**Background**

Builders of CNC machine tools need a motor that drives a feed axis directly, reports its position at switch-on and holds the axis when power fails. The product is an industrial AC servo motor of 3 kW with a holding brake and an absolute encoder. Our trade is electric motors. We expect to build 6,000 a year.

**Goals**

- Give 14.3 N m continuously at 2,000 r/min and 64 N m for short accelerations, and reach 3,000 r/min.
- Run on a 200 V class servo amplifier that supplies 35 A continuously and 100 A at peak.
- Carry 2,060 N across the middle of the shaft end together with 980 N of inward thrust, for 10,000 h of bearing life at 2,000 r/min.
- Hold 35 N m without power. Release on 24 V at no more than 2 A.
- Resolve at least 200,000 positions a turn, and keep count of turns while the supply is off.
- Let the encoder be changed without opening the motor.

**Constraints**

- Mounting: 176 mm square flange, 114.3 mm h7 pilot 3 mm high, four M12 bolts with 24 mm washers on a 200 mm circle.
- Shaft end: plain, 35 mm +0.010/0, tip 79 mm from the mounting face, at least 70 mm usable.
- Power plug: four-pole MIL-DTL-5015, shell size 22.
- Room: 260 mm behind the mounting face. The motor stays within the flange's square, except on one side, where connectors may reach 175 mm from the shaft's axis.
- Mass: 28 kg at most.
- Surroundings: air to 40 °C, coolant spray, and oil at the shaft end. IP67 except where the shaft passes. The machine offers a metal mounting plate of at least 300 × 300 × 20 mm, and there is no fan.
- Cost: a middle-priced product. Cost counts, but not ahead of life on the machine.
- Making: tooling may be dedicated to this motor. We have people for bench assembly, but none to wind or lay in coils by hand.

# The design

## What the feed axis asks

Power at the rated point is 14.3 N m × 209 rad/s = 3.0 kW. The side load acts 39.5 mm in front of the mounting face. With bearing centres 18.2 and 120 mm behind that face, the front bearing carries 2,060 × 159.5 / 101.8 = 3,230 N and the rear one 1,170 N. Inward thrust goes to one bearing only, so that the shaft can grow with heat. The brake, not the motor, sets the torque at the shaft's rear end.

The M12 bolts sit at the corners of the square, so the body behind the flange needs hollow corners. These limit the stator's diameter.

## Main choices

| Question | Chosen | Rejected, and why |
|---|---|---|
| Winding | 12 coils, each round one tooth | Coils spanning a pole pitch, about 50 mm at mid-slot: their crossing ends add roughly 15 mm at each end, which takes 233 mm to about 263, and they are often laid in by hand |
| Brake | Two friction faces | One face needs 2,420 N of springs to hold 35 N m at a friction of 0.27, more than the coil pulls when hot |
| Encoder | Own bearings and a sliding coupling | Disc on the motor shaft: when hot, the aluminium housings outgrow the steel shaft by about 0.14 mm (12 × 10⁻⁶ × 195 mm × 60 K), out of a 0.5 mm optical gap, and it can't be changed as a unit |
| Body | Extruded frame between cast brackets | One deep casting: draft along the stator seat, all of it to be bored away |

From the front come bracket, frame, rear bracket, brake housing and encoder.

## Torque from a 111 mm bore

Corner hollows of R14 leave a radius of 87.1 mm. A stator seat of 163.6 mm keeps 5.3 mm of frame there. The stack is 73 mm long. Peak torque needs a shear of 64,000 / (2π × 55.5² × 73) = 0.045 N/mm² at the bore; rated torque needs 0.010.

Eight poles and twelve teeth cog every 15°. The magnets stand in two rows turned by half of that, 7.5°, so their main cogging cancels. They are 4.5 mm thick at the crown, under a 0.3 mm glass band, with 0.7 mm of air to the stator.

Four coils in parallel make a phase. Each has 52 turns of 1.12 mm wire. With an estimated 1.7 mWb through a turn when hot, torque per ampere is 12 × 52 × 0.0017 / √2 = 0.75 N m. Rated current is then 19 A, or 4.8 A/mm² in the wire. The peak needs about 90 A, with saturation allowed for.

More turns would save current but raise the voltage in proportion. The cold winding makes about 147 V at 3,000 r/min, and I estimate 177 V under peak torque there, against some 190 V from the amplifier.

## Keeping the stator fast in a hot frame

Aluminium grows away from steel by 0.0019 mm per kelvin on this diameter. The stack is ground to 163.82 +0.025/0 and the seat bored to 163.6 −0.04/0, so the grip is 0.22 to 0.285 mm. At 127 °C about 0.02 mm is left. That still gives some 0.4 N/mm² of pressure under the 4.2 mm wall at the rib grooves, and roughly 190 N m at a friction of 0.15, against 64 N m at peak. No pins are needed.

## Shaft and bearings

The front bearing is a 6308, fixed both ways. Inward thrust passes through a circlip to the bearing, then to a retainer on four M4 screws, 245 N each. Combined load is about 3.6 kN. With a catalogue rating of 41 kN, life is (41/3.6)³ × 10⁶ / (60 × 2,000) = 12,000 h. The rear 6206 slides in its seat against a wave washer.

Bending at the circlip groove is 2,060 × 46.2 mm on a 37.5 mm section, 18 MPa before the notch is counted. A sharp groove raises that about fourfold at most, to 74 MPa, where C45 bears some 250 MPa of alternating bending; peak torque adds only 6 MPa of shear. The rotor core is shrunk on with at least 0.017 mm, good for about 900 N m at a friction of 0.12.

## Holding without power

Six springs of 244 N press the armature on a lined disc, and the disc on a fixed plate. At a mean radius of 53.5 mm and a friction of 0.4 they hold 2 × 0.4 × 1,464 × 0.0535 = 63 N m. At 0.27, which I take for a poor surface, 42 N m is left.

The 600-turn coil draws 1.5 A. Its pull when hot is estimated at 2,200 N against about 1,540 N of springs at full release. Three sleeves ground as a set fix the gap at 0.3 mm.

## Position across a moving joint

The encoder's shaft has two 688 bearings. A cross-shaped piece couples it to the motor and has 0.75 mm of end room on each side. A leaf spring in each slot presses the tongue on one flank with about 7 N, so wear leaves no backlash. The cross is PEEK, because it sits on a rotor estimated at over 100 °C.

The disc reads 18 bits. A small magnet and two latches count turns on battery power.

## Materials and processes at 6,000 a year

| Pieces | Material | Process and what it asks |
|---|---|---|
| Brackets, brake housing, terminal box, encoder base | Aluminium A380 | Die-cast: draft, cored reliefs for even walls, stock on machined faces |
| Frame | Aluminium 6063-T6 | Extruded: one outline throughout, then bored and tapped |
| Laminations | M400-50A | Stamped, welded, ground outside |
| Tooth insulators, connection ring; encoder cap | PBT-GF30 | Moulded; V0 grade at the winding |
| Bus rings | Copper | Stamped flat with their forks, rolled |
| Shaft; rotor core | C45; S235 | Turned; shaft seats ground between centres |
| Brake yoke; armature, fixed plate | S235 | Turned; cut from plate, ground |
| Disc carrier | S355 | Stamped in one stroke, ground |
| Brake hub | Sintered steel | Pressed along its splines |
| Coupling cross; leaves | PEEK; 301 strip | Moulded, milled; stamped, bent |
| Encoder shaft, disc hub | Stainless 303 | Turned |
| Bearing retainer; balance rings | S235; stainless 304 | Stamped; the retainer then turned and tapped |
| Spacer sleeves; brake springs | 11SMnPb30; spring steel | Turned, ground in sets; coiled |
| Encoder board | FR4 | Etched, parts placed |
| Terminal box gasket; label | NBR; PET | Die-cut |

Bearings, seals, magnets, springs' wire, linings, optics, receptacles and screws are bought.

## Keeping coolant out, leading wires through

Five spigots carry O-rings of 1.5 mm cord, squeezed by 23%. Flat gaskets seal the terminal box and receptacles. An oil seal closes the front, and a second seal keeps lining dust from the encoder.

Four power and earth leads of 4 mm² pass a sleeved window in the rear bracket and wind about half a turn inside the terminal box. That gives 25 mm to spare for soldering, and makes the box 47 mm tall.

## Assembly and service

1. Weld and grind the stack, insulate it, needle-wind the coils, fit the rings, fuse the ends, varnish, and shrink on the frame at 150 °C.
2. Build the rotor with its bearings and front bracket. Guide it in between its centres, against the magnets' pull.
3. Fit the rear bracket and the brake hub.
4. Build the brake, screw it into its housing, release it with 24 V and slide it over the hub's tapered nose.
5. Fit coupling, encoder, terminal box and oil seal. Store the encoder's offset.

Four M4 screws free the encoder. The offset is then written again.

## Check against the brief

- **14.3 N m, 64 N m, 3,000 r/min:** to be tested. With mains 15% low, peak torque at top speed isn't available. This stays open: 47 turns would give it, but need about 100 A, all that the amplifier has. The buyer must say whether it is wanted.
- **Amplifier current:** 19 A rated and about 90 A peak, to be tested.
- **Shaft loads and life:** met by calculation, 12,000 h. Grease life when hot is to be tested.
- **Brake:** current met, 1.5 A of 2 A. By calculation it holds 42 N m at low friction; the springs may lose 17% to tolerance and heat before that falls to 35 N m, and their loss is still to be worked out. The hot release is to be tested.
- **Position:** 262,144 a turn against 200,000, met. Turn counting is to be tested.
- **Encoder change:** met; its four screws lie outside the cap, and the brake housing stays closed.
- **Mounting, shaft end and plug:** met, with a 176 mm flange, a 114.3 h7 pilot 3 mm high, 13.5 mm holes on 200 mm, a 35 +0.010/0 shaft with its tip at 79 mm, and a four-pin shell 22. The 24 mm washers clear the hollows by 0.9 mm, and 75 mm of the shaft end is usable.
- **Length and side reach:** met, 233 of 260 mm and 158 of 175 mm; the other sides stay inside the flange's square. The tall terminal box is the price of the spare lead length.
- **Mass:** met. Rounded up from the drawn sizes, stator 6, rotor 7, brake 5, housings 5 and the rest 2 make 25 kg, against 28.
- **IP67:** to be tested.
- **40 °C air:** to be tested. I estimate 125 °C in the winding and 98 °C at the encoder board at top speed, so the board needs 125 °C parts. The dust seal runs without oil, and I estimate up to 150 °C at its lip, so it is of FKM.
- **Dedicated tools, no hand winding:** met; a needle winds the coils and a machine inserts the slot insulation.
- **Cost:** not costed. Parts, labour and tooling at 6,000 a year must be priced before release.

design.py (build123d, millimetres) builds the pieces and their assembly, and ends with product, the parts list, where each made piece names the folder of its shop programs. Its other words: bodies: what moves as one, the first standing still; joins: how the copies of a body hold; joints: a tree, each at 0 in the pose drawn; after: joints that move first; stops: copies that meet at the end of a range; springs: their two ends; cables: drawn only; order: each copy with the way it comes from, and how far; show: about six seconds of the product at work; stands: false if it is held, hung or bolted down; mounted: what a wall, door or bench holds; part_of: the larger machine; in_place: wound, tied or threaded where it sits; yearly: how many are made in a year; spec: the ratings, loads, sizes and flows of such a product; drives: what moves each axis; tools: tool points with their payload; tolerances: datums, sizes and fits that matter, by piece. Part 1 of 3:

FILE: design.py
"""AC servo motor, 3 kW, 176 mm flange, with holding brake and absolute encoder.

Pieces on the axis are built along z: +z is the shaft's end, +x the side of the receptacles, +y is up.
"""
import math
from functools import cache

from build123d import *


# ---- Making
STOCK = 0.5  # on cast faces that are machined
OUTER_DRAFT, INNER_DRAFT, FINE_DRAFT = 1, 2, 0.5  # degrees
RELIEF_WALL, RELIEF_R = 3, 0.8  # cored reliefs keep the castings' walls even
LEAD, SMALL_LEAD = 0.5, 0.3  # lead-in chamfers
EDGE_BREAK = 0.3  # on the edges that facing leaves on flange and frame
SEAL_LEAD, SEAL_LEAD_ANGLE = 1.5, 20  # lead-in of the bores that take an O-ring or the oil seal
DRILL_POINT = 140
PITCH = {2.5: 0.45, 3: 0.5, 4: 0.7, 6: 1, 8: 1.25}  # ISO 261 coarse
TAP_DRILL = {2.5: 2.05, 3: 2.5, 4: 3.3, 6: 5, 8: 6.8}
CLEAR = {2.5: 2.7, 3: 3.4, 4: 4.5, 6: 6.6, 8: 9}

# ---- Spigots: each housing joint has one, with an O-ring of 1.5 mm cord
SPIGOT_H, SPIGOT_WALL, SPIGOT_PLAY, MOULDED_PLAY, REGISTER_DEPTH = 6.5, 2.5, 0.06, 0.6, 7.5
CORD, O_RING_STRETCH, GROOVE_AT, GROOVE_W, GROOVE_DEPTH = 1.5, 0.024, 2, 2.1, 1.15  # the groove stretches its ring by 2.4 %
FRONT_REGISTER, MAIN_REGISTER, BASE_REGISTER, CAP_REGISTER = 162, 164, 68, 73

# ---- Lengths, and stations from the mounting face
FLANGE_T, FRAME_L, BRACKET_L, HOUSING_L, PAD_H, BASE_T, CAP_H = 18, 96, 29.5, 44, 7, 7, 31.5
FRAME_AT = -FLANGE_T
BRACKET_AT = FRAME_AT - FRAME_L
HOUSING_AT = BRACKET_AT - BRACKET_L
BACK_AT = HOUSING_AT - HOUSING_L
BASE_AT = BACK_AT - PAD_H
CAP_AT = BASE_AT - BASE_T

# ---- Front bracket: the mounting face of the 176 mm servo frame
FLANGE, FLANGE_DIAGONAL, FLANGE_EDGE_R = 176, 230, 3
MOUNT_PCD, MOUNT_HOLE, MOUNT_CHAMFER = 200, 13.5, 1  # for M12 bolts
PILOT_D, PILOT_H = 114.3, 3  # h7
FRONT_POCKET_R, FRONT_POCKET_DEPTH = 10, 11
FRONT_WALL, FRONT_HUB_R, FRONT_RIB_TOP = 5, 50, -16
PILOT_RECESS, PILOT_RECESS_FLOOR, FLANGE_RIM, FLANGE_RELIEF_R, FLANGE_RELIEF_FLOOR, MOUNT_BOSS_R = (35, 53.5), -1.5, 2.8, 110, -12, 11
FRONT_RIBS, RIB_T = 8, 3
FRONT_BEARING, FRONT_BEARING_AT, FRONT_HUB_END = (40, 90, 23), -6.7, -27.5  # ISO 15, 6308
OIL_SEAL, SEAL_SUNK, SEAL_STOP_D, BEARING_RELIEF_D = (40, 62, 7), 0.3, 57, 80  # DIN 3760
RETAINER_D, RETAINER_BORE, RETAINER_T, RETAINER_PCD = 110, 79, 4, 100
RETAINER_RECESS_D, RETAINER_RECESS = 90.2, 2  # it centres on the bearing, and stays 0.2 off the hub so that it always clamps
RETAINER_BOSS_D, RETAINER_CBORE, RETAINER_SEAT = 10, 9, -2.5
FRONT_WELL_R = FRONT_REGISTER / 2 - SPIGOT_WALL
COLLAR_AT = FRONT_BEARING_AT - FRONT_BEARING[2]
OIL_SEAL_AT = PILOT_H - SEAL_SUNK - OIL_SEAL[2]

# ---- Outline of frame, rear bracket and brake housing
HALF, LAND, HOLLOW_R, EDGE_R = 86.5, 57.5, 14, 2  # half the section, half a flat, corner hollows, edges
TIE = (47, 78)  # an M8 housing screw, along and across a flat; the four stand in a pinwheel
RIB_GROOVES, RIB_GROOVE_W, RIB_PITCH, RIB_FIRST, RIB_FLOOR_R, RIB_EDGE_R = 4, 5, 8, 12.5, 86, 0.5
TOP_GROOVE_AT, TOP_GROOVE_W, TOP_GROOVE_DEPTH = 36.5, 7, 4
FRAME_THREAD = 19
# Reliefs in the eight lobes, each from one corner to the other: whole, or in parts beside a screw or its notch
WHOLE_LOBE, LOBE_SIDE, LOBE_TIP, LOBE_CORNER = (23, 66.5, 54.5, 83.5), (23, 66.5, 39, 83.5), (23, 66.5, 35, 83.5), (40.5, 70.3, 54.5, 83.5)
SCREW_CORE_D, SCREW_TAIL, SCREW_TAIL_W = 9.2, (52.5, 69), 4  # a keyhole round each M8 screw leaves it a tube to clamp
LOBE_NECK = (32, 76, 43, 81)  # a slit beside each screw ties two slender cores together
LOBE_FLOOR, SCREW_FLOOR = 4.5, 6
ROOM_R = MAIN_REGISTER / 2 - SPIGOT_WALL
LABEL, LABEL_AT = (24, 27, 0.2), -65

# ---- Rear bracket
WEB_AT, WEB_T = -16, 4
REAR_BEARING, REAR_BEARING_AT, REAR_SEAT_PLAY = (30, 62, 16), -112, 0.02  # ISO 15, 6206; it slides in its seat
REAR_HUB_R, HUB_HOLE, REAR_RIBS, REAR_RIB_END = 36, 51, 6, 60
WAVE_WASHER, WAVE_HIGH, WAVE_PRESS = (52.3, 61.6, 0.7), 2.8, 0.3  # 5 high when free; drawn a little into the bearing that it presses
EARTH_R, EARTH_ANGLE, EARTH_BOSS_D, EARTH_FACE_D, EARTH_TOP, EARTH_THREAD = 51, -90, 8.5, 10, -7, 8
BOX_SEAT_X, BOX_SEAT_W, BOX_PAD_X, BOX_PAD_W, WINDOW, WINDOW_AT = 85.8, 48, 90, 10, (26, 10), -10.5
REAR_HUB_END = REAR_BEARING_AT - BRACKET_AT
REAR_SEAT_FLOOR = REAR_HUB_END - REAR_BEARING[2] - WAVE_HIGH

# ---- Brake housing
HOUSING_STEP, HOUSING_DRAFT, BACK_EDGE_R = 0.3, 0.75, 1.2
NOTCH_R, NOTCH_DEPTH = 8.5, 12.5  # corner notches for the heads of the M8 screws
SHUT_OFF_DRAFT, NOTCH_MOUTH_R = 3, 10.1  # the die's halves shut along the flanks of the bracket screws' notches, which lean for it
BACK_WALL, YOKE_PILOT_H, YOKE_PILOT_W, YOKE_SEAT_R = 5, 4, 5, 61
DUST_SEAL, DUST_SEAL_AT, DUST_BOSS_R, DUST_STOP_D = (20, 35, 7), -31, 22, 29  # DIN 3760
BRAKE_PCD, BRAKE_SCREW_ANGLE = 138, 60
BRAKE_PAD_X, BRAKE_PAD_W, BRAKE_PAD_L, BRAKE_SOCKET_AT = 86.5, 23, 39, -27
YOKE_SEAT = BACK_WALL - HOUSING_L

# ---- Encoder
FOOT, FOOT_CHAMFER, FOOT_T = 83, 13.5, 7  # the eight-sided outline of pad, base and cap
PAD_BLEND_R, PAD_RIB_D, PAD_RIB_AT = 1.5, 2.5, 4  # the pad's root; a rib on each short side, beside the screw
PAD_RELIEF = (38.2, 3.4, [(14, 62)])  # radius, width, arcs
BASE_SCREW_R, BASE_SCREW_ANGLE, BASE_NOTCH_W, BASE_THREAD = 45, 51, 9, 8.2
CAP_SCREW_R, CAP_SCREW_ANGLE = 43.7, 33.5
CAP_D, CAP_WALL, CAP_EDGE_R, CAP_DRAFT = 78, 2.5, 3, 0.6
CAP_BOSS_X, CAP_BOSS_W, CAP_BOSS_L, CAP_SOCKET_AT, CAP_PILOT, CAP_PILOT_DEPTH = 42.5, 22, 29.5, -18, 1.8, 5.6
CAP_RELIEF, CAP_RELIEF_DEPTH, CAP_SLOT, CAP_SLOT_DEPTH = (39.3, 2, [(14, 28), (61, 15)]), 4.5, (12, 2), 7
CAP_PINS = [(45.3, 40.5), (43, 26.5), (43.5, 62)]  # reliefs of 2 across beside the screws: radius, angle
BASE_FLOOR, BASE_FRONT_R, BASE_REAR_R, BASE_HUB_R, BASE_HUB_END, BASE_HUB_HOLE = -3, 31.5, 32, 11.5, -15.4, 14.4
ENCODER_BEARING, ENCODER_FIT = (8, 16, 5), 0.004  # ISO 15, 688, on a k5 journal
PRELOAD_WASHER, PRELOAD_HIGH, PRELOAD_PRESS = (12.8, 15.6, 0.2), 0.9, 0.1  # it spreads the outer rings with 20 N; drawn a little into the one that it presses
CLIP_SHIM = (8.1, 10, 0.3)  # it bears on the inner ring alone, and keeps the circlip's lugs off the outer ring and its shield
ENCODER_HEAD_AT, ENCODER_COLLAR_D, ENCODER_COLLAR, STUB_AT, STUB_D, STUB_L = 0, 10, 0.5, -15.8, 5, 3.3
SHIM = (5, 10, 0.5)  # DIN 988; chosen for each encoder in steps of 0.05, to set the gap between disc and mask
POST_R, POST_ANGLE, POST_D, POST_END, POST_THREAD = 29, 60, 6.5, -22.6, 6
TRACK_R, LIGHT_ANGLE, TOWER_D, TOWER_END, LENS_SEAT, LIGHT_WAY = 18.5, 120, 9.5, -16, -13.5, 5
LENS_D, LED_D, LED_PLAY, LED_WIRE_R, LED_WIRE_HOLE, LED_PITCH, WIRE_BUSH = 6, 3, 0.1, 27, 5, 2.54, (3.6, 5.2, 6)
DISC_D, DISC_BORE, DISC_T, DISC_AT, DISC_FLANGE_D, DISC_FLANGE_T, DISC_PILOT_H, DISC_PLAY = 44, 12, 1, -19.3, 22, 2, 1.5, 0.12
TURN_MAGNET, TURN_MAGNET_PLAY, TURN_SENSOR_R = (6, 2), 0.1, 4  # two latches on the board count its turns while the supply is off
SENSOR, MASK, SOLDER = (7, 7, 1.2), (5, 5, 0.5), 0.04  # with solder and both glue lines, 0.5 is left between mask and disc
BOARD_D, BOARD_T, BOARD_PLUG_X = 66, 1.6, 17
# Oldham coupling; a leaf spring in each slot keeps the tongue on the other flank, so that heat and wear leave no backlash
TONGUE_D, TONGUE_W, TONGUE_H, TONGUE_LEAD = 16, 7, 5, 0.8
CROSS, CROSS_L, CROSS_PLAY, SLOT_PLAY = (17, 14), 12, 0.75, 0.2
LEAF, LEAF_R, LEAF_ROOM, LEAF_POCKET_L, LEAF_PRESS = (13, 5, 0.25), 3, 1.05, 13.4, 0.3
ENCODER_SHOULDER = BASE_FLOOR - 2 * ENCODER_BEARING[2] - PRELOAD_HIGH
DISC_HUB_AT = STUB_AT - SHIM[2]

# ---- Stator
TEETH, STATOR_BORE, SHEET, LAYERS, STACK_AT = 12, 111, 0.5, 146, -34
STATOR_SEAT, SHRINK, SEAT_LEAD = 163.6, 0.22, 1  # drawn at the loose end of the fit, where the aluminium frame keeps its grip to 127 C
SEAT_LIMITS, STACK_LIMITS = [-0.04, 0], [0, 0.025]  # the seat is ISO 286 M7; the stack is ground after welding
TOOTH_W, SHOE_X, YOKE_X, SLOT_MOUTH, SLOT_R, WELD_GROOVE_D = 16, 57.5, 72, 3, 0.4, 3  # the winding needle has a lane as wide as the mouth, down the whole slot
PAPER, PAPER_PLAY, PAPER_R, CUFF, PAPER_LAP = 0.25, 0.05, 0.15, 3, 3.3  # slot insulation: it stands out 3 at each end, and laps by more
INNER_CHEEK, OUTER_CHEEK = (1.2, 27, 10.5), (1.5, 36, 12.5)  # thickness, width, height
BRIDGE_H, BRIDGE_R, END_TURNS = 4, 1, 8
PEG_X, PEG_D, PEG_L, PEG_PLAY, PEG_FOOT = 76, 3, 3, 0.1, (4.6, 1.5)
BUS_T, BUS_H, BUS_FIRST_R, BUS_PITCH, BUS_GAP, BUS_PLAY = 1, 3, 60.5, 4, 6, 0.1  # the gap in degrees
FORK_H, FORK_R, COIL_FORK, LEAD_FORK = 6, 0.5, (4.4, 1.3, 3), (6, 2.8, 3.4)  # width, slot, height of the slot's root
RING_FLOOR, RING_GROOVE, RING_INNER_R, RING_LIP_R, RING_LIP, RING_WALL, RING_KEY = 1.5, 3.5, 57.4, 75.6, (1.5, 2), 1.2, (3, 2.2)
COIL_TURNS, WIRE_D = 52, 1.12  # IEC 60317, grade 2: 1.22 over the enamel
COIL_END_ANGLE, COIL_END_OFF, COIL_END_HOLE, COIL_END_BEND, FUNNEL_D = 3, 1.15, 1.5, 3.5, 3
LEAD_Y = {"W": 8.5, "U": 3, "V": -3, "earth": -8.5}  # the power leads, side by side in the window
STACK = LAYERS * SHEET
STACK_END = STACK_AT - STACK
RING_AT = STACK_END - OUTER_CHEEK[2]
BUS_AT, BUS_START = RING_AT - RING_FLOOR, 180 + BUS_GAP / 2
BUS_R = {name: BUS_FIRST_R + k * BUS_PITCH for k, name in enumerate(("star", "U", "V", "W"))}
TOOTH_ANGLES = [(k + 0.5) * 360 / TEETH for k in range(TEETH)]
COIL_X = (SHOE_X + 2 * (PAPER + PAPER_PLAY), YOKE_X - PAPER - 2 * PAPER_PLAY)

# ---- Shaft and rotor
SHAFT_D, SHAFT_LIMITS, SHAFT_OUT, SHAFT_SHOULDER = 35, [0, 0.01], 79, 4  # plain, for a keyless coupling
SEAL_NOSE = (36.8, 2.3)  # DIN 3760: the lead-in for the oil seal's lip
FRONT_CENTRE, REAR_CENTRE, CENTRE_ANGLE, CENTRE_POINT = (4, 8.5, 7.4), (2, 4.25, 3.7), 60, 118  # DIN 332 A: pilot, mouth, depth
JOURNAL_FIT, BALL_PLAY, COLLAR_D, CORE_BORE, CORE_FIT, REAR_COLLAR_D = 0.01, 0.03, 52, 46, 0.05, 37
FRONT_JOURNAL_LIMITS, REAR_JOURNAL_LIMITS = [-0.008, 0.003], [-0.008, 0.001]  # from the size as drawn: ISO 286 k5 on the bearings' bores
POLES, CORE_D, MAGNET_T, MAGNET_EDGE, MAGNET_ARC, SKEW, BOND = 8, 100, 4.5, 2.5, 40, 7.5, 0.03
BAND_T, BALANCE_D, BALANCE_SEAT, BALANCE_T, BALANCE_PLAY = 0.3, 108, 80, 1.5, 0.2
HUB_BORE, HUB_AT, HUB_L, HUB_FIT, HUB_SEAT_END, HUB_NOSE = 25, -133, 27, 0.02, -164, (38, 6)  # the nose leads the brake disc onto the splines
KEY, KEY_DEPTH, HUB_KEY_DEPTH, HUB_KEY_PLAY = (8, 7, 25), 4, 3.3, 0.04  # DIN 6885 A
# DIN 471, by shaft: groove diameter, groove width, thickness, width, lug height, lug width, gap, plier hole
CIRCLIPS = {40: (37.5, 1.85, 1.75, 4.4, 6, 5, 5.6, 2.5), 25: (23.9, 1.3, 1.2, 3, 4.4, 4, 4.2, 2), 8: (7.6, 0.9, 0.8, 1.5, 3.2, 2.4, 1.8, 1.2)}
CORE_AT, CORE_L = STACK_AT + BALANCE_T, STACK + 2 * BALANCE_T
KEY_AT = HUB_AT - HUB_L / 2
SHAFT_END = BASE_AT + ENCODER_HEAD_AT + CROSS_L + 2 * CROSS_PLAY

# ---- Brake
YOKE_D, YOKE_PLAY, YOKE_BORE, YOKE_T = 152, 0.1, 50, 24
COIL_GROOVE, COIL_GROOVE_DEPTH, POTTING, LEAD_HOLE, LEAD_WELL_D = (40, 59), 16, 1, 5, 18  # the well takes the slack of the coil's leads
SPRINGS, SPRING_R, SPRING_ANGLE, SPRING_POCKET, SPRING_POCKET_DEPTH = 6, 67.5, 45, 11.5, 19
SPRING_D, SPRING_WIRE, SPRING_COILS, SPRING_FREE = 11, 2, 5.5, 25.3  # 244 N each
AIR_GAP, ARMATURE_T, ARMATURE_BORE, PLATE_T, PLATE_BORE = 0.3, 7.7, 54, 4.8, 60
SLEEVE_D, SLEEVE_PLAY, SLEEVE_ANGLE, SLEEVE_THREAD = 10, 0.5, 15, 12
BRAKE_DISC_D, CARRIER_T, LINING_BORE, LINING_T, LINING_BOND = 126, 2.8, 88, 2, 0.05
SPLINES, SPLINE_ROOT, SPLINE_TIP, SPLINE_W, SPLINE_PLAY, SPLINE_CLEAR = 12, 40, 46, 5.5, 0.2, 0.6
# The lined disc is ground after bonding; it and the armature hold 0.02, the sleeves 0.01, so the air gap is 0.25 to 0.35.
BRAKE_DISC_T = CARRIER_T + 2 * (LINING_T + LINING_BOND)
SLEEVE_L = AIR_GAP + ARMATURE_T + BRAKE_DISC_T
YOKE_AT = HOUSING_AT + YOKE_SEAT + YOKE_T
ARMATURE_AT = YOKE_AT + AIR_GAP
CARRIER_AT = ARMATURE_AT + ARMATURE_T + LINING_T + LINING_BOND
PLATE_AT = YOKE_AT + SLEEVE_L
LEAD_HOLE_AT = HOUSING_AT + BRAKE_SOCKET_AT - YOKE_AT
LEAD_WELL_X = COIL_GROOVE[1] + WIRE_BUSH[2]

# ---- Terminal box and receptacles
GASKET_T, GASKET_FITTED, BOX_GASKET_T, BOX_GASKET_FITTED = 1, 0.8, 2, 1.6
LEAD_SLEEVE_T, LEAD_SLEEVE_GRIP, LEAD_SLEEVE_AT, LEAD_SLEEVE_L = 0.6, 0.2, 77.5, 13.5  # it keeps the power leads off the windows' edges
BOX, BOX_CORNER_R, BOX_H, BOX_DRAFT, BOX_ROOM, BOX_FLOOR, BOX_BOSS_R, BOX_WINDOW, BOX_THREAD = 43.5, 6, 47, 1, 36, 3, 3.4, (27, 11), 7.2
BOX_FOOT, BOX_FOOT_T, BOX_FOOT_Y, BOX_SCREWS, BOX_GASKET = (70, 25), 5, -4.5, (60, 15), (40, 20)
BOX_FOOT_AT = BOX_PAD_X - BOX_SEAT_X - BOX_GASKET_FITTED  # the feet land on their pads when the gasket is squeezed by a fifth
POWER_FLANGE, POWER_HOLES, POWER_FLANGE_T, POWER_BARREL, POWER_CUP, POWER_PINS = 41.3, 31.75, 3, 31.8, 15, 11  # MIL-DTL-5015, shell 22
SMALL_FLANGE, SMALL_HOLES, SMALL_FLANGE_T, SMALL_BARREL, SMALL_CUP, SMALL_PORT, SMALL_THREAD = 21, 15, 2.5, 11.5, 7, 12, 5.5
BOX_AT = BRACKET_AT + WINDOW_AT
BRAKE_PINS = [(1.8, 0), (-1.8, 0)]
ENCODER_PINS = [(x, y) for y, row in ((2.2, (-2.2, 0, 2.2)), (0, (-3.3, -1.1, 1.1, 3.3)), (-2.2, (-2.2, 0, 2.2))) for x in row]

# ---- Screws and washers; machine screws without a spring washer are set with thread locker
HEADS = {4: (7, 4, 3), 8: (13, 8, 6)}  # ISO 4762: head diameter, height, key
PAN_HEADS = {2.2: (4.2, 1.8), 2.5: (5, 2.1), 3: (5.6, 2.4), 4: (8, 3.1)}  # ISO 7045
LOCK_WASHERS = {3: (3.4, 6.2, 0.8), 4: (4.4, 7.6, 0.9), 8: (8.5, 14.8, 2)}  # DIN 127 B
SEAL_WASHER, BONDED_SEAL = (8.2, 15.5, 1.6), (4.5, 7, 1)  # under the heads of the screws that reach inside
TERMINAL_T, TERMINAL_L, TERMINAL_BARREL = 1, 13.7, 5.6


def polar(r, angle):
    return (r * math.cos(math.radians(angle)), r * math.sin(math.radians(angle)))


def circle_of(r, count, start):
    return [polar(r, start + k * 360 / count) for k in range(count)]


def corners_of(width, height, y=0):
    return [(i * width / 2, y + j * height / 2) for i, j in ((1, 1), (-1, 1), (-1, -1), (1, -1))]


def lean(height, draft):
    return abs(height) * math.tan(math.radians(draft))


def level(z):
    return Plane.XY.offset(z)


def far_side(x, z):
    """The plane of a pad on the receptacle side: its x is up, its y along the motor."""
    return Plane(origin=(x, 0, z), x_dir=(0, 1, 0), z_dir=(1, 0, 0))


TIES = [(TIE[0], TIE[1]), (-TIE[1], TIE[0]), (-TIE[0], -TIE[1]), (TIE[1], -TIE[0])]
BRACKET_TIES = [(-TIE[0], TIE[1]), (TIE[0], -TIE[1])]
# Lobes by turn and hand: those of the housing screws, those of the bracket screws, and two with no screw.
TIE_LOBES, BRACKET_LOBES, FREE_LOBES = [(90 * k, False) for k in range(4)], [(0, True), (180, True)], [(90, True), (270, True)]
MOUNT_HOLES = circle_of(MOUNT_PCD / 2, 4, 45)
RETAINER_SCREWS = circle_of(RETAINER_PCD / 2, 4, 45)
BRAKE_SCREWS = circle_of(BRAKE_PCD / 2, 3, BRAKE_SCREW_ANGLE)
SLEEVES = circle_of(BRAKE_PCD / 2, 3, SLEEVE_ANGLE)
SPRING_PLACES = circle_of(SPRING_R, SPRINGS, SPRING_ANGLE)
BASE_SCREWS = circle_of(BASE_SCREW_R, 4, BASE_SCREW_ANGLE)
CAP_SCREWS = circle_of(CAP_SCREW_R, 4, CAP_SCREW_ANGLE)
POSTS = circle_of(POST_R, 3, POST_ANGLE)
BOX_HOLES = corners_of(*BOX_SCREWS, BOX_FOOT_Y)
EARTH, LIGHT, LED_WIRES = polar(EARTH_R, EARTH_ANGLE), polar(TRACK_R, LIGHT_ANGLE), polar(LED_WIRE_R, LIGHT_ANGLE)
# Each coil has one end on its phase ring and one on the star ring.
COIL_ENDS = [(bus, angle + side * COIL_END_ANGLE) for k, angle in enumerate(TOOTH_ANGLES) for bus, side in (("UVW"[k % 3], -1), ("star", 1))]


# ---- Sketches and features that several pieces share
def half_section(points, corners=(), radius=1.5):
    """A section to revolve, from (r, z) points; those whose index is in corners are rounded."""
    with BuildSketch(Plane.XZ) as section:
        Polygon(*points, align=None)
        if corners:
            fillet([section.vertices().sort_by_distance((*points[k], 0))[0] for k in corners], radius)
    return section.sketch


def ring_section(bore, outside, z0, z1):
    return half_section([(bore / 2, z0), (outside / 2, z0), (outside / 2, z1), (bore / 2, z1)])


def well_section(inner, outer, mouth, floor, draft=INNER_DRAFT):
    """A cored well between two radii, with draft and rounded floor corners."""
    slope = lean(floor - mouth, draft)
    return half_section([(inner, mouth), (inner + slope * (inner > 0), floor), (outer - slope, floor), (outer, mouth)], (1, 2) if inner else (2,))


def spigot_line(register, z, way):
    """A spigot's outline from its root to its tip, with the O-ring groove."""
    play = MOULDED_PLAY if register == CAP_REGISTER else SPIGOT_PLAY
    r, floor = (register - play) / 2, register / 2 - GROOVE_DEPTH
    line = [(r, 0), (r, GROOVE_AT), (floor, GROOVE_AT), (floor, GROOVE_AT + GROOVE_W), (r, GROOVE_AT + GROOVE_W), (r, SPIGOT_H - LEAD), (r - LEAD, SPIGOT_H)]
    return [(x, z + way * h) for x, h in line]


def spigot_cut(register, z, way, inner=0):
    """What the lathe takes off a joint face, its spigot, and the spigot's end as far in as inner."""
    tip, clear = z + way * SPIGOT_H, z + way * (SPIGOT_H + 2 * STOCK)
    return half_section([(FLANGE, z), *spigot_line(register, z, way), (inner, tip), (inner, clear), (FLANGE, clear)])


def bore_line(d, mouth, floor, inner, lead=LEAD, angle=45):
    """A bore's outline from its lead-in down to its floor, which runs in to the diameter inner."""
    way = math.copysign(1, floor - mouth)
    return [(d / 2 + lean(lead, angle), mouth), (d / 2, mouth + way * lead), (d / 2, floor), (inner / 2, floor)]


def seal_bore_line(d, mouth, floor, inner=0):
    return bore_line(d, mouth, floor, inner, SEAL_LEAD, SEAL_LEAD_ANGLE)


def bore_cut(line):
    return half_section([(0, line[0][1]), *line] + [(0, line[-1][1])] * (line[-1][0] > 0))


def drill_depth(size, thread):
    return thread + 2 * PITCH[size]


@cache
def tapped_hole(size, thread):
    """A blind tapped hole with its mouth at the origin, going down."""
    core, depth = TAP_DRILL[size] / 2, drill_depth(size, thread)
    with BuildPart() as hole:
        revolve(half_section([(0, 0), (size / 2, 0), (size / 2, -thread), (core, -thread), (core, -depth), (0, -depth - lean(core, 90 - DRILL_POINT / 2))]), Axis.Z)
    return hole.part


def from_rear(z, places):
    return Locations(*[Location((x, y, z), (180, 0, 0)) for x, y in places])


def from_front(z, places):
    return Locations(*[(x, y, z) for x, y in places])


def faces_at(part, z):
    """The level faces at a height, the widest first."""
    return part.faces().filter_by(Plane.XY).filter_by_position(Axis.Z, z - 0.01, z + 0.01).sort_by(lambda face: -face.outer_wire().length)


def circles(z, places, d):
    with BuildSketch(level(z)) as sketch:
        with Locations(*places):
            Circle(d / 2)
    return sketch.sketch


def body_outline(z, inset=0):
    """The square with four hollowed corners, which leave room for the mounting bolts."""
    half, land = HALF - inset, LAND - inset
    with BuildSketch(level(z)) as outline:
        Rectangle(2 * half, 2 * land)
        Rectangle(2 * land, 2 * half)
        hollows, edges = outline.vertices().group_by(lambda v: round(math.hypot(v.X, v.Y)))
        fillet(hollows, HOLLOW_R)
        fillet(outline.vertices().filter_by(lambda v: v.to_tuple() in [e.to_tuple() for e in edges]), EDGE_R)
    return outline.sketch


def foot_outline(z):
    with BuildSketch(level(z)) as outline:
        Rectangle(FOOT, FOOT)
        chamfer(outline.vertices(), FOOT_CHAMFER)
        fillet(outline.vertices(), 1)
    return outline.sketch


def corner_notches(z, places, wall=0, corner=None):
    """Room for screw heads at the ends of the flats, open to the flat and to the hollow."""
    size = 4 * NOTCH_R
    with BuildSketch(level(z)) as notches:
        with Locations(*[(x + math.copysign(size / 2 - NOTCH_R, x), y + math.copysign(size / 2 - NOTCH_R, y)) for x, y in places]):
            RectangleRounded(size + 2 * wall, size + 2 * wall, corner or NOTCH_R + wall)
    return notches.sketch


def in_lobes(lobes, core):
    return [Rot(0, 0, turn) * (core.mirror(Plane.YZ) if mirrored else core) for turn, mirrored in lobes]


def lobe_reliefs(lobes, span, inner, mouth, floor):
    """The cores of reliefs in the lobes, outside the radius inner."""
    x0, y0, x1, y1 = span
    with BuildPart() as core:
        with BuildSketch(level(floor)) as relief:
            with Locations((x0, y0)):
                Rectangle(x1 - x0, y1 - y0, align=Align.MIN)
            Circle(inner, mode=Mode.SUBTRACT)
            fillet(relief.vertices(), RELIEF_R)
        extrude(amount=mouth - floor, taper=-OUTER_DRAFT)
    return in_lobes(lobes, core.part)


def screw_reliefs(lobes, mouth, floor):
    """The keyhole cores round the M8 screws."""
    with BuildPart() as core:
        with BuildSketch(level(floor)) as keyhole:
            SlotArc(Edge.make_line(TIE, SCREW_TAIL), SCREW_TAIL_W)
            with Locations(TIE):
                Circle(SCREW_CORE_D / 2)
            fillet(keyhole.vertices().sort_by_distance((*SCREW_TAIL, 0))[2:4], RELIEF_R)
        extrude(amount=mouth - floor, taper=-OUTER_DRAFT)
    return in_lobes(lobes, core.part)


def foot_reliefs(z, r, width, arcs):
    """Curved reliefs in the four corners of the eight-sided foot."""
    with BuildSketch(level(z)) as sketch:
        for start, size in arcs:
            with PolarLocations(0, 4):
                SlotArc(Edge.make_circle(r, start_angle=start, end_angle=start + size), width)
    return sketch.sketch


def plain_ring(bore, outside, height):
    with BuildPart() as ring:
        with BuildSketch():
            Circle(outside / 2)
            Circle(bore / 2, mode=Mode.SUBTRACT)
        extrude(amount=height)
    return ring.part


def folded_strip(line, thickness, radius, width):
    """A strip that stands on z = 0, from the corners of its middle line; radius is that inside its bends."""
    with BuildPart() as strip:
        with BuildSketch():
            with BuildLine():
                FilletPolyline(*line, radius=radius + thickness / 2)
            trace(line_width=thickness)
        extrude(amount=width, dir=(0, 0, 1))
    return strip.part


# ---- Front bracket; its origin is the middle of the mounting face
FRONT_BEARING_BORE = [*bore_line(FRONT_BEARING[1], FRONT_HUB_END, FRONT_BEARING_AT, BEARING_RELIEF_D), (BEARING_RELIEF_D / 2, FRONT_BEARING_AT + LEAD), (SEAL_STOP_D / 2, FRONT_BEARING_AT + LEAD), (SEAL_STOP_D / 2, PILOT_H)]
OIL_SEAL_BORE = seal_bore_line(OIL_SEAL[1], PILOT_H, OIL_SEAL_AT, SEAL_STOP_D)
RECESS_RIMS = (PILOT_RECESS[0] - EDGE_BREAK, PILOT_RECESS[1] + EDGE_BREAK)
RETAINER_BORE_LINE = bore_line(RETAINER_RECESS_D, 0, RETAINER_RECESS, 0)


def screw_pockets(z, r):
    with BuildSketch(level(z)) as pockets:
        with PolarLocations(0, 4), Locations((TIE[0], TIE[1] + FRONT_POCKET_R)):
            SlotCenterToCenter(2 * FRONT_POCKET_R, 2 * r, rotation=90)
    return pockets.sketch


def flange_reliefs(z):
    """Reliefs in the mounting face, between its rim, the bolt bosses and eight ribs"""
    with BuildSketch(level(z)) as reliefs:
        Rectangle(FLANGE - 2 * FLANGE_RIM, FLANGE - 2 * FLANGE_RIM)
        Circle(FLANGE_RELIEF_R, mode=Mode.INTERSECT)
        Circle(FRONT_WELL_R + RELIEF_WALL, mode=Mode.SUBTRACT)
        add(screw_pockets(0, FRONT_POCKET_R + RELIEF_WALL + STOCK), mode=Mode.SUBTRACT)
        with Locations(*MOUNT_HOLES):
            Circle(MOUNT_BOSS_R, mode=Mode.SUBTRACT)
        with Locations(*[((a[0] + b[0]) / 2, (a[1] + b[1]) / 2) for a, b in zip(TIES, MOUNT_HOLES)]):  # webs from the screw pockets to the bosses
            Circle(MOUNT_BOSS_R / 2, mode=Mode.SUBTRACT)
        with PolarLocations(MOUNT_PCD / 2, FRONT_RIBS):
            Rectangle(MOUNT_PCD / 2, RIB_T, mode=Mode.SUBTRACT)
        add([face for face in reliefs.faces() if face.area > 10], mode=Mode.REPLACE)
        fillet(reliefs.vertices(), 1)
    return reliefs.sketch


@cache
def front_bracket_casting():
    parting, tip, end, top = -FLANGE_T - STOCK, -FLANGE_T - SPIGOT_H - STOCK, FRONT_HUB_END - STOCK, PILOT_H + STOCK
    with BuildPart() as casting:
        with BuildSketch(level(parting)) as flange:
            Rectangle(FLANGE, FLANGE)
            Circle(FLANGE_DIAGONAL / 2, mode=Mode.INTERSECT)
            fillet(flange.vertices(), FLANGE_EDGE_R)
        extrude(amount=FLANGE_T + 2 * STOCK, taper=OUTER_DRAFT)
        extrude(circles(STOCK, [(0, 0)], PILOT_D + 3 * STOCK), PILOT_H, taper=INNER_DRAFT)
        extrude(circles(parting, [(0, 0)], FRONT_REGISTER + 3 * STOCK), tip - parting, taper=INNER_DRAFT)
        revolve(well_section(FRONT_HUB_R, FRONT_WELL_R, tip, -FRONT_WALL), Axis.Z, mode=Mode.SUBTRACT)
        extrude(circles(tip, [(0, 0)], 2 * FRONT_HUB_R), end - tip, taper=INNER_DRAFT)
        with BuildSketch(level(1 - FRONT_WALL)):
            with PolarLocations((FRONT_HUB_R + FRONT_WELL_R) / 2, FRONT_RIBS, 180 / FRONT_RIBS):
                Rectangle(FRONT_WELL_R - FRONT_HUB_R + 3, RIB_T + 1)
        extrude(amount=FRONT_RIB_TOP + FRONT_WALL - 1, taper=INNER_DRAFT)
        extrude(circles(1 - FRONT_WALL, RETAINER_SCREWS, RETAINER_BOSS_D + 1), end + FRONT_WALL - 1, taper=1.5 * OUTER_DRAFT)
        revolve(well_section(0, FRONT_BEARING[1] / 2 - STOCK, end, FRONT_BEARING_AT - STOCK, OUTER_DRAFT * 1.5), Axis.Z, mode=Mode.SUBTRACT)
        revolve(well_section(0, OIL_SEAL[1] / 2 - STOCK, top, OIL_SEAL_AT + STOCK, 3), Axis.Z, mode=Mode.SUBTRACT)
        revolve(well_section(*PILOT_RECESS, top, PILOT_RECESS_FLOOR, 3), Axis.Z, mode=Mode.SUBTRACT)
        extrude(circles(RETAINER_SEAT, RETAINER_SCREWS, RETAINER_CBORE), top - RETAINER_SEAT, taper=-3, mode=Mode.SUBTRACT)
        extrude(screw_pockets(-FRONT_POCKET_DEPTH, FRONT_POCKET_R), FRONT_POCKET_DEPTH + 2 * STOCK, taper=-INNER_DRAFT, mode=Mode.SUBTRACT)
        reliefs = extrude(flange_reliefs(STOCK), STOCK - FLANGE_RELIEF_FLOOR, taper=INNER_DRAFT, mode=Mode.PRIVATE)
        add(reliefs.mirror(level(STOCK)), mode=Mode.SUBTRACT)
    return casting.part


def flange_rims(bracket):
    """The outline of the flange's back, that of its mounting face, and the rims of the reliefs and bolt holes in this."""
    rear, front = faces_at(bracket, -FLANGE_T)[0], faces_at(bracket, 0)[0]
    _pilot_root, *openings = front.inner_wires().sort_by(lambda wire: -wire.length)
    return rear.outer_wire(), front.outer_wire(), *openings


def make_front_bracket():
    with BuildPart() as bracket:
        add(front_bracket_casting())
        revolve(spigot_cut(FRONT_REGISTER, -FLANGE_T, -1, FRONT_WELL_R - SPIGOT_WALL), Axis.Z, mode=Mode.SUBTRACT)
        split(bisect_by=level(FRONT_HUB_END))
        face = [(FLANGE, 0), (PILOT_D / 2, 0), (PILOT_D / 2, PILOT_H - LEAD), (PILOT_D / 2 - LEAD, PILOT_H), (0, PILOT_H), (0, 2 * PILOT_H), (FLANGE, 2 * PILOT_H)]
        revolve(half_section(face), Axis.Z, mode=Mode.SUBTRACT)
        revolve(bore_cut(FRONT_BEARING_BORE), Axis.Z, mode=Mode.SUBTRACT)
        revolve(bore_cut(OIL_SEAL_BORE), Axis.Z, mode=Mode.SUBTRACT)
        with from_rear(-FLANGE_T, MOUNT_HOLES):
            CounterSinkHole(MOUNT_HOLE / 2, MOUNT_HOLE / 2 + MOUNT_CHAMFER, counter_sink_angle=90)
        with from_front(0, TIES):
            Hole(CLEAR[8] / 2)
        with Locations(*RETAINER_SCREWS):
            Hole(CLEAR[4] / 2)
        chamfer([edge for rim in flange_rims(bracket) for edge in rim.edges()], EDGE_BREAK)
        inner, outer = RECESS_RIMS
        revolve(half_section([(inner, PILOT_H), (inner + LEAD, PILOT_H - LEAD), (outer - LEAD, PILOT_H - LEAD), (outer, PILOT_H)]), Axis.Z, mode=Mode.SUBTRACT)
    return bracket.part


def make_bearing_retainer():
    with BuildPart() as retainer:
        add(plain_ring(RETAINER_BORE, RETAINER_D, RETAINER_T))
        revolve(bore_cut(RETAINER_BORE_LINE), Axis.Z, mode=Mode.SUBTRACT)
        with Locations(*RETAINER_SCREWS):
            Hole(4 / 2)  # M4
    return retainer.part


# ---- Frame; its origin is on its front face
FRAME_BORE = [*seal_bore_line(MAIN_REGISTER, -FRAME_L, STACK_END - FRAME_AT - SEAT_LEAD)[:-1], (STATOR_SEAT / 2, STACK_END - FRAME_AT), (STATOR_SEAT / 2, STACK_AT - FRAME_AT),
              *reversed(seal_bore_line(FRONT_REGISTER, 0, STACK_AT - FRAME_AT)[:-1])]


@cache
def frame_section():
    """The extrusion's outline: ribs on two sides, whose grooves stop on a circle round the stator. Far side and underside"""
    with BuildSketch() as grooves:
        with Locations(*[(0, side * (RIB_FIRST + k * RIB_PITCH)) for k in range(RIB_GROOVES) for side in (1, -1)]):
            Rectangle(FLANGE, RIB_GROOVE_W)
        Circle(RIB_FLOOR_R, mode=Mode.SUBTRACT)
        with GridLocations(2 * TOP_GROOVE_AT, 2 * HALF, 2, 2):
            Rectangle(TOP_GROOVE_W, 2 * TOP_GROOVE_DEPTH)
    with BuildSketch() as section:
        add(body_outline(0))
        add(grooves.sketch, mode=Mode.SUBTRACT)
        fillet(section.vertices().filter_by(lambda v: min(abs(v.X), abs(v.Y)) < TIE[0]), RIB_EDGE_R)
    return section.sketch


def make_frame():
    with BuildPart() as frame:
        extrude(frame_section(), FRAME_L, dir=(0, 0, -1))
        chamfer(frame.edges().filter_by(Plane.XY), EDGE_BREAK)
        revolve(bore_cut(FRAME_BORE), Axis.Z, mode=Mode.SUBTRACT)
        with from_front(0, TIES):
            add(tapped_hole(8, FRAME_THREAD), mode=Mode.SUBTRACT)
        with from_rear(-FRAME_L, TIES + BRACKET_TIES):
            add(tapped_hole(8, FRAME_THREAD), mode=Mode.SUBTRACT)
    return frame.part


def make_label():
    with BuildPart() as label:
        with BuildSketch():
            RectangleRounded(*LABEL[:2], 1.5)
        extrude(amount=LABEL[2])
    return label.part


# ---- Rear bracket; its origin is on its joint with the frame
REAR_BEARING_BORE = [*bore_line(REAR_BEARING[1] + REAR_SEAT_PLAY, REAR_HUB_END, REAR_SEAT_FLOOR, HUB_HOLE), (HUB_HOLE / 2, WEB_AT - WEB_T)]
BRACKET_REGISTER = seal_bore_line(MAIN_REGISTER, -BRACKET_L, REGISTER_DEPTH - BRACKET_L)


@cache
def rear_bracket_casting():
    parting, end, hub_end, inside = -BRACKET_L - STOCK, SPIGOT_H + STOCK, REAR_HUB_END + STOCK, MAIN_REGISTER / 2 + RELIEF_WALL - STOCK
    with BuildPart() as ribs:
        with BuildSketch(level(WEB_AT - 1)):
            with PolarLocations((REAR_HUB_R + REAR_RIB_END) / 2, REAR_RIBS, 30):
                Rectangle(REAR_RIB_END - REAR_HUB_R + 4, RIB_T + 1)
        extrude(amount=1 - WEB_AT, taper=INNER_DRAFT)
        revolve(half_section([(0, WEB_AT - 1), (REAR_RIB_END + 1, WEB_AT - 1), (REAR_HUB_R, -2), (0, -2)]), Axis.Z, mode=Mode.INTERSECT)
    with BuildPart() as casting:
        extrude(body_outline(parting), BRACKET_L + 2 * STOCK, taper=OUTER_DRAFT)
        with BuildSketch(level(parting)):  # pads for the feet of the terminal box
            with Locations((BOX_PAD_X + 2 * STOCK, 0)), GridLocations(1, BOX_SCREWS[0], 1, 2):
                Rectangle(6, BOX_PAD_W, align=(Align.MAX, Align.CENTER))
        extrude(amount=BRACKET_L + 2 * STOCK, taper=OUTER_DRAFT)
        extrude(circles(STOCK, [(0, 0)], MAIN_REGISTER + 3 * STOCK), SPIGOT_H, taper=INNER_DRAFT)
        revolve(well_section(REAR_HUB_R, ROOM_R, end, WEB_AT, 1.5 * OUTER_DRAFT), Axis.Z, mode=Mode.SUBTRACT)
        extrude(circles(hub_end, [(0, 0)], 2 * REAR_RIB_END), SPIGOT_H, mode=Mode.SUBTRACT)
        add(ribs.part)
        extrude(circles(WEB_AT - 1, [EARTH], EARTH_BOSS_D + 1), EARTH_TOP + STOCK - WEB_AT + 1, taper=INNER_DRAFT)
        revolve(well_section(0, REAR_BEARING[1] / 2 - STOCK, hub_end, REAR_SEAT_FLOOR + STOCK, OUTER_DRAFT * 1.5), Axis.Z, mode=Mode.SUBTRACT)
        revolve(well_section(0, MAIN_REGISTER / 2 - STOCK, parting, WEB_AT - WEB_T), Axis.Z, mode=Mode.SUBTRACT)
        add(lobe_reliefs(FREE_LOBES, WHOLE_LOBE, inside, parting, -LOBE_FLOOR), mode=Mode.SUBTRACT)
        for lobes, mouth, floor in ((TIE_LOBES, parting, -LOBE_FLOOR), (BRACKET_LOBES, STOCK, SCREW_FLOOR - BRACKET_L)):
            add(lobe_reliefs(lobes, LOBE_SIDE, inside, mouth, floor) + screw_reliefs(lobes, mouth, floor), mode=Mode.SUBTRACT)
    return casting.part

def make_rear_bracket():
    with BuildPart() as bracket:
        add(rear_bracket_casting())
        revolve(spigot_cut(MAIN_REGISTER, 0, 1), Axis.Z, mode=Mode.SUBTRACT)
        split(bisect_by=level(-BRACKET_L))
        extrude(circles(REAR_HUB_END, [(0, 0)], 2 * REAR_RIB_END), SPIGOT_H, mode=Mode.SUBTRACT)
        revolve(bore_cut(REAR_BEARING_BORE), Axis.Z, mode=Mode.SUBTRACT)
        revolve(bore_cut(BRACKET_REGISTER), Axis.Z, mode=Mode.SUBTRACT)
        with from_front(0, TIES + BRACKET_TIES):
            Hole(CLEAR[8] / 2)
        extrude(circles(EARTH_TOP, [EARTH], EARTH_FACE_D), 2 * STOCK, mode=Mode.SUBTRACT)  # bare metal under the earth terminal
        with from_front(EARTH_TOP, [EARTH]):
            add(tapped_hole(4, EARTH_THREAD), mode=Mode.SUBTRACT)
        split(bisect_by=far_side(BOX_PAD_X, 0), keep=Keep.BOTTOM)
        with BuildSketch(far_side(BOX_SEAT_X, -BRACKET_L / 2)):  # the gasket's seat
            Rectangle(BOX_SEAT_W, BRACKET_L + 2)
        extrude(amount=BOX_PAD_X - BOX_SEAT_X, mode=Mode.SUBTRACT)
        with BuildSketch(far_side(BOX_SEAT_X, WINDOW_AT)):
            SlotOverall(*WINDOW)
        extrude(amount=ROOM_R - BOX_SEAT_X - 4, mode=Mode.SUBTRACT)
        with Locations(far_side(BOX_PAD_X, WINDOW_AT)), Locations(*BOX_HOLES):
            Hole(4 / 2, BOX_PAD_X - HALF + RELIEF_WALL + 1)  # M4
    return bracket.part


# ---- Brake housing; its origin is on its joint with the rear bracket
YOKE_PILOT = bore_line(YOKE_D + YOKE_PLAY, YOKE_SEAT + YOKE_PILOT_H, YOKE_SEAT, 2 * YOKE_SEAT_R - 2)
DUST_SEAL_BORE = [*bore_line(DUST_SEAL[1], DUST_SEAL_AT, DUST_SEAL_AT - DUST_SEAL[2], DUST_STOP_D), (DUST_STOP_D / 2, -HOUSING_L - PAD_H)]
PAD_REGISTER = seal_bore_line(BASE_REGISTER, -HOUSING_L - PAD_H, REGISTER_DEPTH - HOUSING_L - PAD_H)


def bracket_notches():
    """The notches over the bracket screws. Their flanks open toward the joint, where a wider corner keeps them clear of the spigot."""
    floor = -lean(NOTCH_DEPTH + STOCK, OUTER_DRAFT)
    mouth = floor + lean(NOTCH_DEPTH + STOCK, SHUT_OFF_DRAFT)
    with BuildPart() as notches:
        for place in BRACKET_TIES:
            loft([corner_notches(-NOTCH_DEPTH, [place], floor), corner_notches(STOCK, [place], mouth, NOTCH_MOUTH_R)], ruled=True)
    return notches.part


@cache
def brake_housing_casting():
    end, floor, seat, pad_end = SPIGOT_H + STOCK, YOKE_SEAT - STOCK, YOKE_SEAT + STOCK, -HOUSING_L - PAD_H - STOCK
    room = [(0, end), (ROOM_R, end), (ROOM_R - lean(end - seat, OUTER_DRAFT), seat), (YOKE_SEAT_R + 1, seat), (YOKE_SEAT_R - 1, floor), (DUST_BOSS_R + STOCK, floor), (DUST_BOSS_R, DUST_SEAL_AT), (0, DUST_SEAL_AT)]
    with BuildPart() as reliefs:
        for lobes, span, mouth in ((FREE_LOBES, WHOLE_LOBE, STOCK), (TIE_LOBES, LOBE_SIDE, STOCK), (BRACKET_LOBES, LOBE_TIP, STOCK),
                                   (TIE_LOBES + BRACKET_LOBES, LOBE_NECK, STOCK), (BRACKET_LOBES, LOBE_CORNER, -NOTCH_DEPTH)):
            add(lobe_reliefs(lobes, span, MAIN_REGISTER / 2 + 3 * STOCK, mouth, LOBE_FLOOR - HOUSING_L))
        extrude(corner_notches(NOTCH_DEPTH + SCREW_FLOOR - HOUSING_L, TIES, RELIEF_WALL + STOCK), -NOTCH_DEPTH - SCREW_FLOOR, taper=-INNER_DRAFT, mode=Mode.SUBTRACT)
    with BuildPart() as casting:
        extrude(body_outline(STOCK, HOUSING_STEP), -HOUSING_L - STOCK, taper=HOUSING_DRAFT)
        fillet(casting.faces().sort_by(Axis.Z)[0].edges(), BACK_EDGE_R)
        extrude(foot_outline(-HOUSING_L), -PAD_H - STOCK, taper=INNER_DRAFT)
        fillet(casting.faces().filter_by(Plane.XY).sort_by(Axis.Z)[1].inner_wires()[0].edges(), PAD_BLEND_R)
        with BuildSketch(level(-HOUSING_L)), PolarLocations((FOOT - FOOT_CHAMFER) / math.sqrt(2), 4, 45), Locations((0, PAD_RIB_AT)):
            Circle(PAD_RIB_D / 2)
        extrude(amount=-PAD_H - STOCK, taper=INNER_DRAFT)
        with BuildSketch(level(STOCK)):  # pad for the brake receptacle
            with Locations((BRAKE_PAD_X + 2 * STOCK, 0)):
                Rectangle(5, BRAKE_PAD_W, align=(Align.MAX, Align.CENTER))
        extrude(amount=-BRAKE_PAD_L - STOCK, taper=OUTER_DRAFT)
        extrude(corner_notches(NOTCH_DEPTH - HOUSING_L, TIES), -NOTCH_DEPTH - 1, taper=-INNER_DRAFT, mode=Mode.SUBTRACT)
        add(bracket_notches(), mode=Mode.SUBTRACT)
        extrude(circles(STOCK, [(0, 0)], MAIN_REGISTER + 2 * STOCK), SPIGOT_H, taper=INNER_DRAFT)
        revolve(half_section(room, (2, 5)), Axis.Z, mode=Mode.SUBTRACT)
        with BuildSketch(level(YOKE_SEAT)), PolarLocations(YOKE_D / 2 - STOCK, 4, 45):  # four lands centre the brake yoke
            Rectangle(YOKE_PILOT_W, YOKE_PILOT_W, align=(Align.MIN, Align.CENTER))
        extrude(amount=YOKE_PILOT_H, taper=INNER_DRAFT)
        revolve(well_section(0, DUST_SEAL[1] / 2 - STOCK, DUST_SEAL_AT, DUST_SEAL_AT - DUST_SEAL[2] + STOCK, 3), Axis.Z, mode=Mode.SUBTRACT)
        revolve(well_section(0, BASE_REGISTER / 2 - STOCK, pad_end, pad_end + REGISTER_DEPTH, 3), Axis.Z, mode=Mode.SUBTRACT)
        extrude(foot_reliefs(pad_end, *PAD_RELIEF), REGISTER_DEPTH, taper=3, mode=Mode.SUBTRACT)
        add(reliefs.part, mode=Mode.SUBTRACT)
        add(screw_reliefs(TIE_LOBES, STOCK, NOTCH_DEPTH + SCREW_FLOOR - HOUSING_L), mode=Mode.SUBTRACT)
    return casting.part


def make_brake_housing():
    with BuildPart() as housing:
        add(brake_housing_casting())
        revolve(spigot_cut(MAIN_REGISTER, 0, 1), Axis.Z, mode=Mode.SUBTRACT)
        split(bisect_by=level(-HOUSING_L - PAD_H))
        revolve(half_section([*YOKE_PILOT, (YOKE_PILOT[-1][0], YOKE_PILOT[0][1])]), Axis.Z, mode=Mode.SUBTRACT)
        revolve(bore_cut(DUST_SEAL_BORE), Axis.Z, mode=Mode.SUBTRACT)
        revolve(bore_cut(PAD_REGISTER), Axis.Z, mode=Mode.SUBTRACT)
        with Locations(*TIES, *BRAKE_SCREWS):
            Hole(CLEAR[8] / 2)
        with from_rear(-HOUSING_L - PAD_H, BASE_SCREWS):
            add(tapped_hole(4, BASE_THREAD), mode=Mode.SUBTRACT)
        pad = far_side(BRAKE_PAD_X, BRAKE_SOCKET_AT)
        split(bisect_by=pad, keep=Keep.BOTTOM)
        with Locations(pad):
            Hole(SMALL_PORT / 2, SMALL_PORT)
            with Locations(*corners_of(SMALL_HOLES, SMALL_HOLES)):
                add(tapped_hole(2.5, SMALL_THREAD), mode=Mode.SUBTRACT)
    return housing.part


# ---- Terminal box; it stands on z = 0
@cache
def terminal_box_casting():
    with BuildPart() as casting:
        with BuildSketch(level(BOX_FOOT_AT)) as body:
            RectangleRounded(BOX, BOX, BOX_CORNER_R)
        extrude(amount=BOX_H - BOX_FOOT_AT, taper=BOX_DRAFT)
        extrude(body.sketch, -BOX_FOOT_AT, taper=INNER_DRAFT)
        with BuildSketch(level(BOX_FOOT_AT)), Locations((0, BOX_FOOT_Y)):
            RectangleRounded(*BOX_FOOT, 4)
        extrude(amount=BOX_FOOT_T, taper=INNER_DRAFT)
        with BuildSketch(level(BOX_H)) as room:
            Rectangle(BOX_ROOM, BOX_ROOM)
            with Locations(*corners_of(POWER_HOLES, POWER_HOLES)):
                Circle(BOX_BOSS_R, mode=Mode.SUBTRACT)
            fillet(room.vertices(), 2)
        extrude(amount=BOX_FLOOR - BOX_H, taper=BOX_DRAFT, mode=Mode.SUBTRACT)
        with BuildSketch():
            SlotOverall(*BOX_WINDOW)
        extrude(amount=BOX_FLOOR, taper=-2 * INNER_DRAFT, mode=Mode.SUBTRACT)
    return casting.part


def make_terminal_box():
    with BuildPart() as box:
        add(terminal_box_casting())
        with Locations(*BOX_HOLES):
            Hole(CLEAR[4] / 2)
        with from_front(BOX_H, corners_of(POWER_HOLES, POWER_HOLES)):
            add(tapped_hole(3, BOX_THREAD), mode=Mode.SUBTRACT)
    return box.part


def make_box_gasket():
    with BuildPart() as gasket:
        with BuildSketch():
            RectangleRounded(*BOX_GASKET, 4)
            SlotOverall(*BOX_WINDOW, mode=Mode.SUBTRACT)
        extrude(amount=BOX_GASKET_T)
    return gasket.part


def make_lead_sleeve():
    """Round sleeving, which takes the window's shape."""
    with BuildPart() as sleeve:
        with BuildSketch():
            SlotOverall(*(size + LEAD_SLEEVE_GRIP for size in WINDOW))
            SlotOverall(*(size + LEAD_SLEEVE_GRIP - 2 * LEAD_SLEEVE_T for size in WINDOW), mode=Mode.SUBTRACT)
        extrude(amount=LEAD_SLEEVE_L)
    return sleeve.part


# ---- Stator
def beside_middle(x, gap=0):
    """The point at x on the edge of a gap down the middle of the slot that follows the tooth on +x."""
    half = 180 / TEETH
    return (x, lean(x, half) - gap / 2 / math.cos(math.radians(half)))


def both_sides(side, *middle):
    """A line on this tooth's side of the slot, and its mirror image on the next tooth's."""
    return [*side, *middle, *[polar(math.hypot(x, y), 360 / TEETH - math.degrees(math.atan2(y, x))) for x, y in reversed(side)]]


def slot_outline():
    return both_sides([beside_middle(STATOR_BORE / 2 - 4, SLOT_MOUTH), beside_middle(SHOE_X, SLOT_MOUTH), (SHOE_X, TOOTH_W / 2), (YOKE_X, TOOTH_W / 2)], beside_middle(YOKE_X))


def make_stator_lamination():
    with BuildSketch() as slot:
        Polygon(*slot_outline(), align=None)
        fillet(slot.vertices(), SLOT_R)
    with BuildPart() as lamination:
        with BuildSketch():
            Circle((STATOR_SEAT + SHRINK) / 2)
            Circle(STATOR_BORE / 2, mode=Mode.SUBTRACT)
            with PolarLocations(0, TEETH):
                add(slot.sketch, mode=Mode.SUBTRACT)
            with PolarLocations(STATOR_SEAT / 2, TEETH // 2):  # the laser seams lie in these grooves
                Circle(WELD_GROOVE_D / 2, mode=Mode.SUBTRACT)
            with PolarLocations(PEG_X, TEETH):  # for the insulators' pegs
                Circle((PEG_D + PEG_PLAY) / 2, mode=Mode.SUBTRACT)
        extrude(amount=SHEET)
    return lamination.part


def liner_line():
    """From one shoe's tip along its back, the tooth's flank and the yoke, and so on to the other shoe's tip."""
    off, tip = PAPER_PLAY + PAPER / 2, beside_middle(SHOE_X, SLOT_MOUTH)[1]
    return both_sides([(SHOE_X + off, tip), (SHOE_X + off, TOOTH_W / 2 + off), (YOKE_X - off, TOOTH_W / 2 + off)], beside_middle(YOKE_X - off))


def separator_line():
    """A hat: its legs line the needle's lane, and its brims slide in between the coils and the liner's lips."""
    brim, lane = COIL_X[0] - PAPER / 2, SLOT_MOUTH - PAPER - 2 * PAPER_PLAY
    return both_sides([(brim, liner_line()[0][1] - PAPER_LAP), beside_middle(brim, lane), beside_middle(COIL_X[1] - PAPER / 2, lane)])


def make_slot_liner():
    return folded_strip(liner_line(), PAPER, PAPER_R, STACK + 2 * CUFF)


def make_phase_separator():
    return folded_strip(separator_line(), PAPER, PAPER_R, STACK + 2 * CUFF)


def make_tooth_insulator():
    """The end cap of the tooth at +x: a bridge under the coil's end turns, a cheek on the shoe, one on the yoke, and a peg in the stack."""
    with BuildPart() as insulator:
        for x, (thickness, width, height) in ((SHOE_X - INNER_CHEEK[0], INNER_CHEEK), (YOKE_X, OUTER_CHEEK)):
            with BuildSketch(), Locations((x, 0)):
                Rectangle(thickness, width, align=(Align.MIN, Align.CENTER))
            extrude(amount=height, taper=FINE_DRAFT)
        with BuildSketch(Plane.YZ.offset(SHOE_X - INNER_CHEEK[0] / 2)) as bridge:
            Trapezoid(TOOTH_W, BRIDGE_H, 90 - FINE_DRAFT, align=(Align.CENTER, Align.MIN))
            fillet(bridge.vertices().group_by(Axis.Y)[-1], BRIDGE_R)
        extrude(amount=YOKE_X - SHOE_X + INNER_CHEEK[0])
        with BuildSketch(), Locations((PEG_X, 0)):
            Circle(PEG_FOOT[0] / 2)
            Rectangle(PEG_X - YOKE_X - OUTER_CHEEK[0] / 2, PEG_FOOT[0], align=(Align.MAX, Align.CENTER))
        extrude(amount=PEG_FOOT[1], taper=OUTER_DRAFT)
        extrude(circles(0, [(PEG_X, 0)], PEG_D), -PEG_L, taper=OUTER_DRAFT)
        chamfer(insulator.edges().sort_by(Axis.Z)[0], LEAD)
    return insulator.part


def make_stator_coil():
    """Five layers, laid by a flat needle: copper fills 52 % of this section, which stays behind the cheeks and clear of the lane."""
    width, length = TOOTH_W + 2 * (PAPER + 2 * PAPER_PLAY), STACK + 2 * BRIDGE_H
    with BuildPart() as coil:
        for x, half in zip(COIL_X, (INNER_CHEEK[1] / 2, beside_middle(COIL_X[1], SLOT_MOUTH)[1])):
            build = min(half - width / 2, END_TURNS)
            with BuildSketch(Plane.YZ.offset(x)):
                RectangleRounded(2 * half, length + 2 * build, build + BRIDGE_R)
        loft(ruled=True)
        with BuildSketch(Plane.YZ.offset(COIL_X[0])):
            RectangleRounded(width, length, BRIDGE_R)
        extrude(amount=COIL_X[1] - COIL_X[0], mode=Mode.SUBTRACT)
    return coil.part


def connection_ring_section():
    """Four grooves that open to the rear, and a lip that centres on the insulators' outer cheeks."""
    floor, top, slope, half = -RING_FLOOR, -RING_FLOOR - RING_GROOVE, lean(RING_GROOVE, OUTER_DRAFT), (BUS_T + BUS_PLAY) / 2
    outer, rim = BUS_R["W"] + half + RING_WALL, RING_LIP_R + RING_LIP[0]
    grooves = [p for r in BUS_R.values() for p in ((r - half - slope, top), (r - half, floor), (r + half, floor), (r + half + slope, top))]
    return [(RING_INNER_R, 0), (RING_INNER_R + slope, top), *grooves, (outer, top), (outer + slope, floor), (rim - slope, floor), (rim, 0), (rim - slope, RING_LIP[1]), (RING_LIP_R + slope, RING_LIP[1]), (RING_LIP_R, 0)]


def coil_end_places():
    return [Location((*polar(BUS_R[bus] - COIL_END_OFF, angle), 0), angle) for bus, angle in COIL_ENDS]


def coil_end_funnels():
    """They lead the coil ends into their holes."""
    with BuildPart() as funnels:
        with Locations(*coil_end_places()):
            Cone(COIL_END_HOLE / 4, FUNNEL_D / 2, RING_FLOOR - LEAD / 2, align=(Align.CENTER, Align.CENTER, Align.MAX))
    return funnels.part
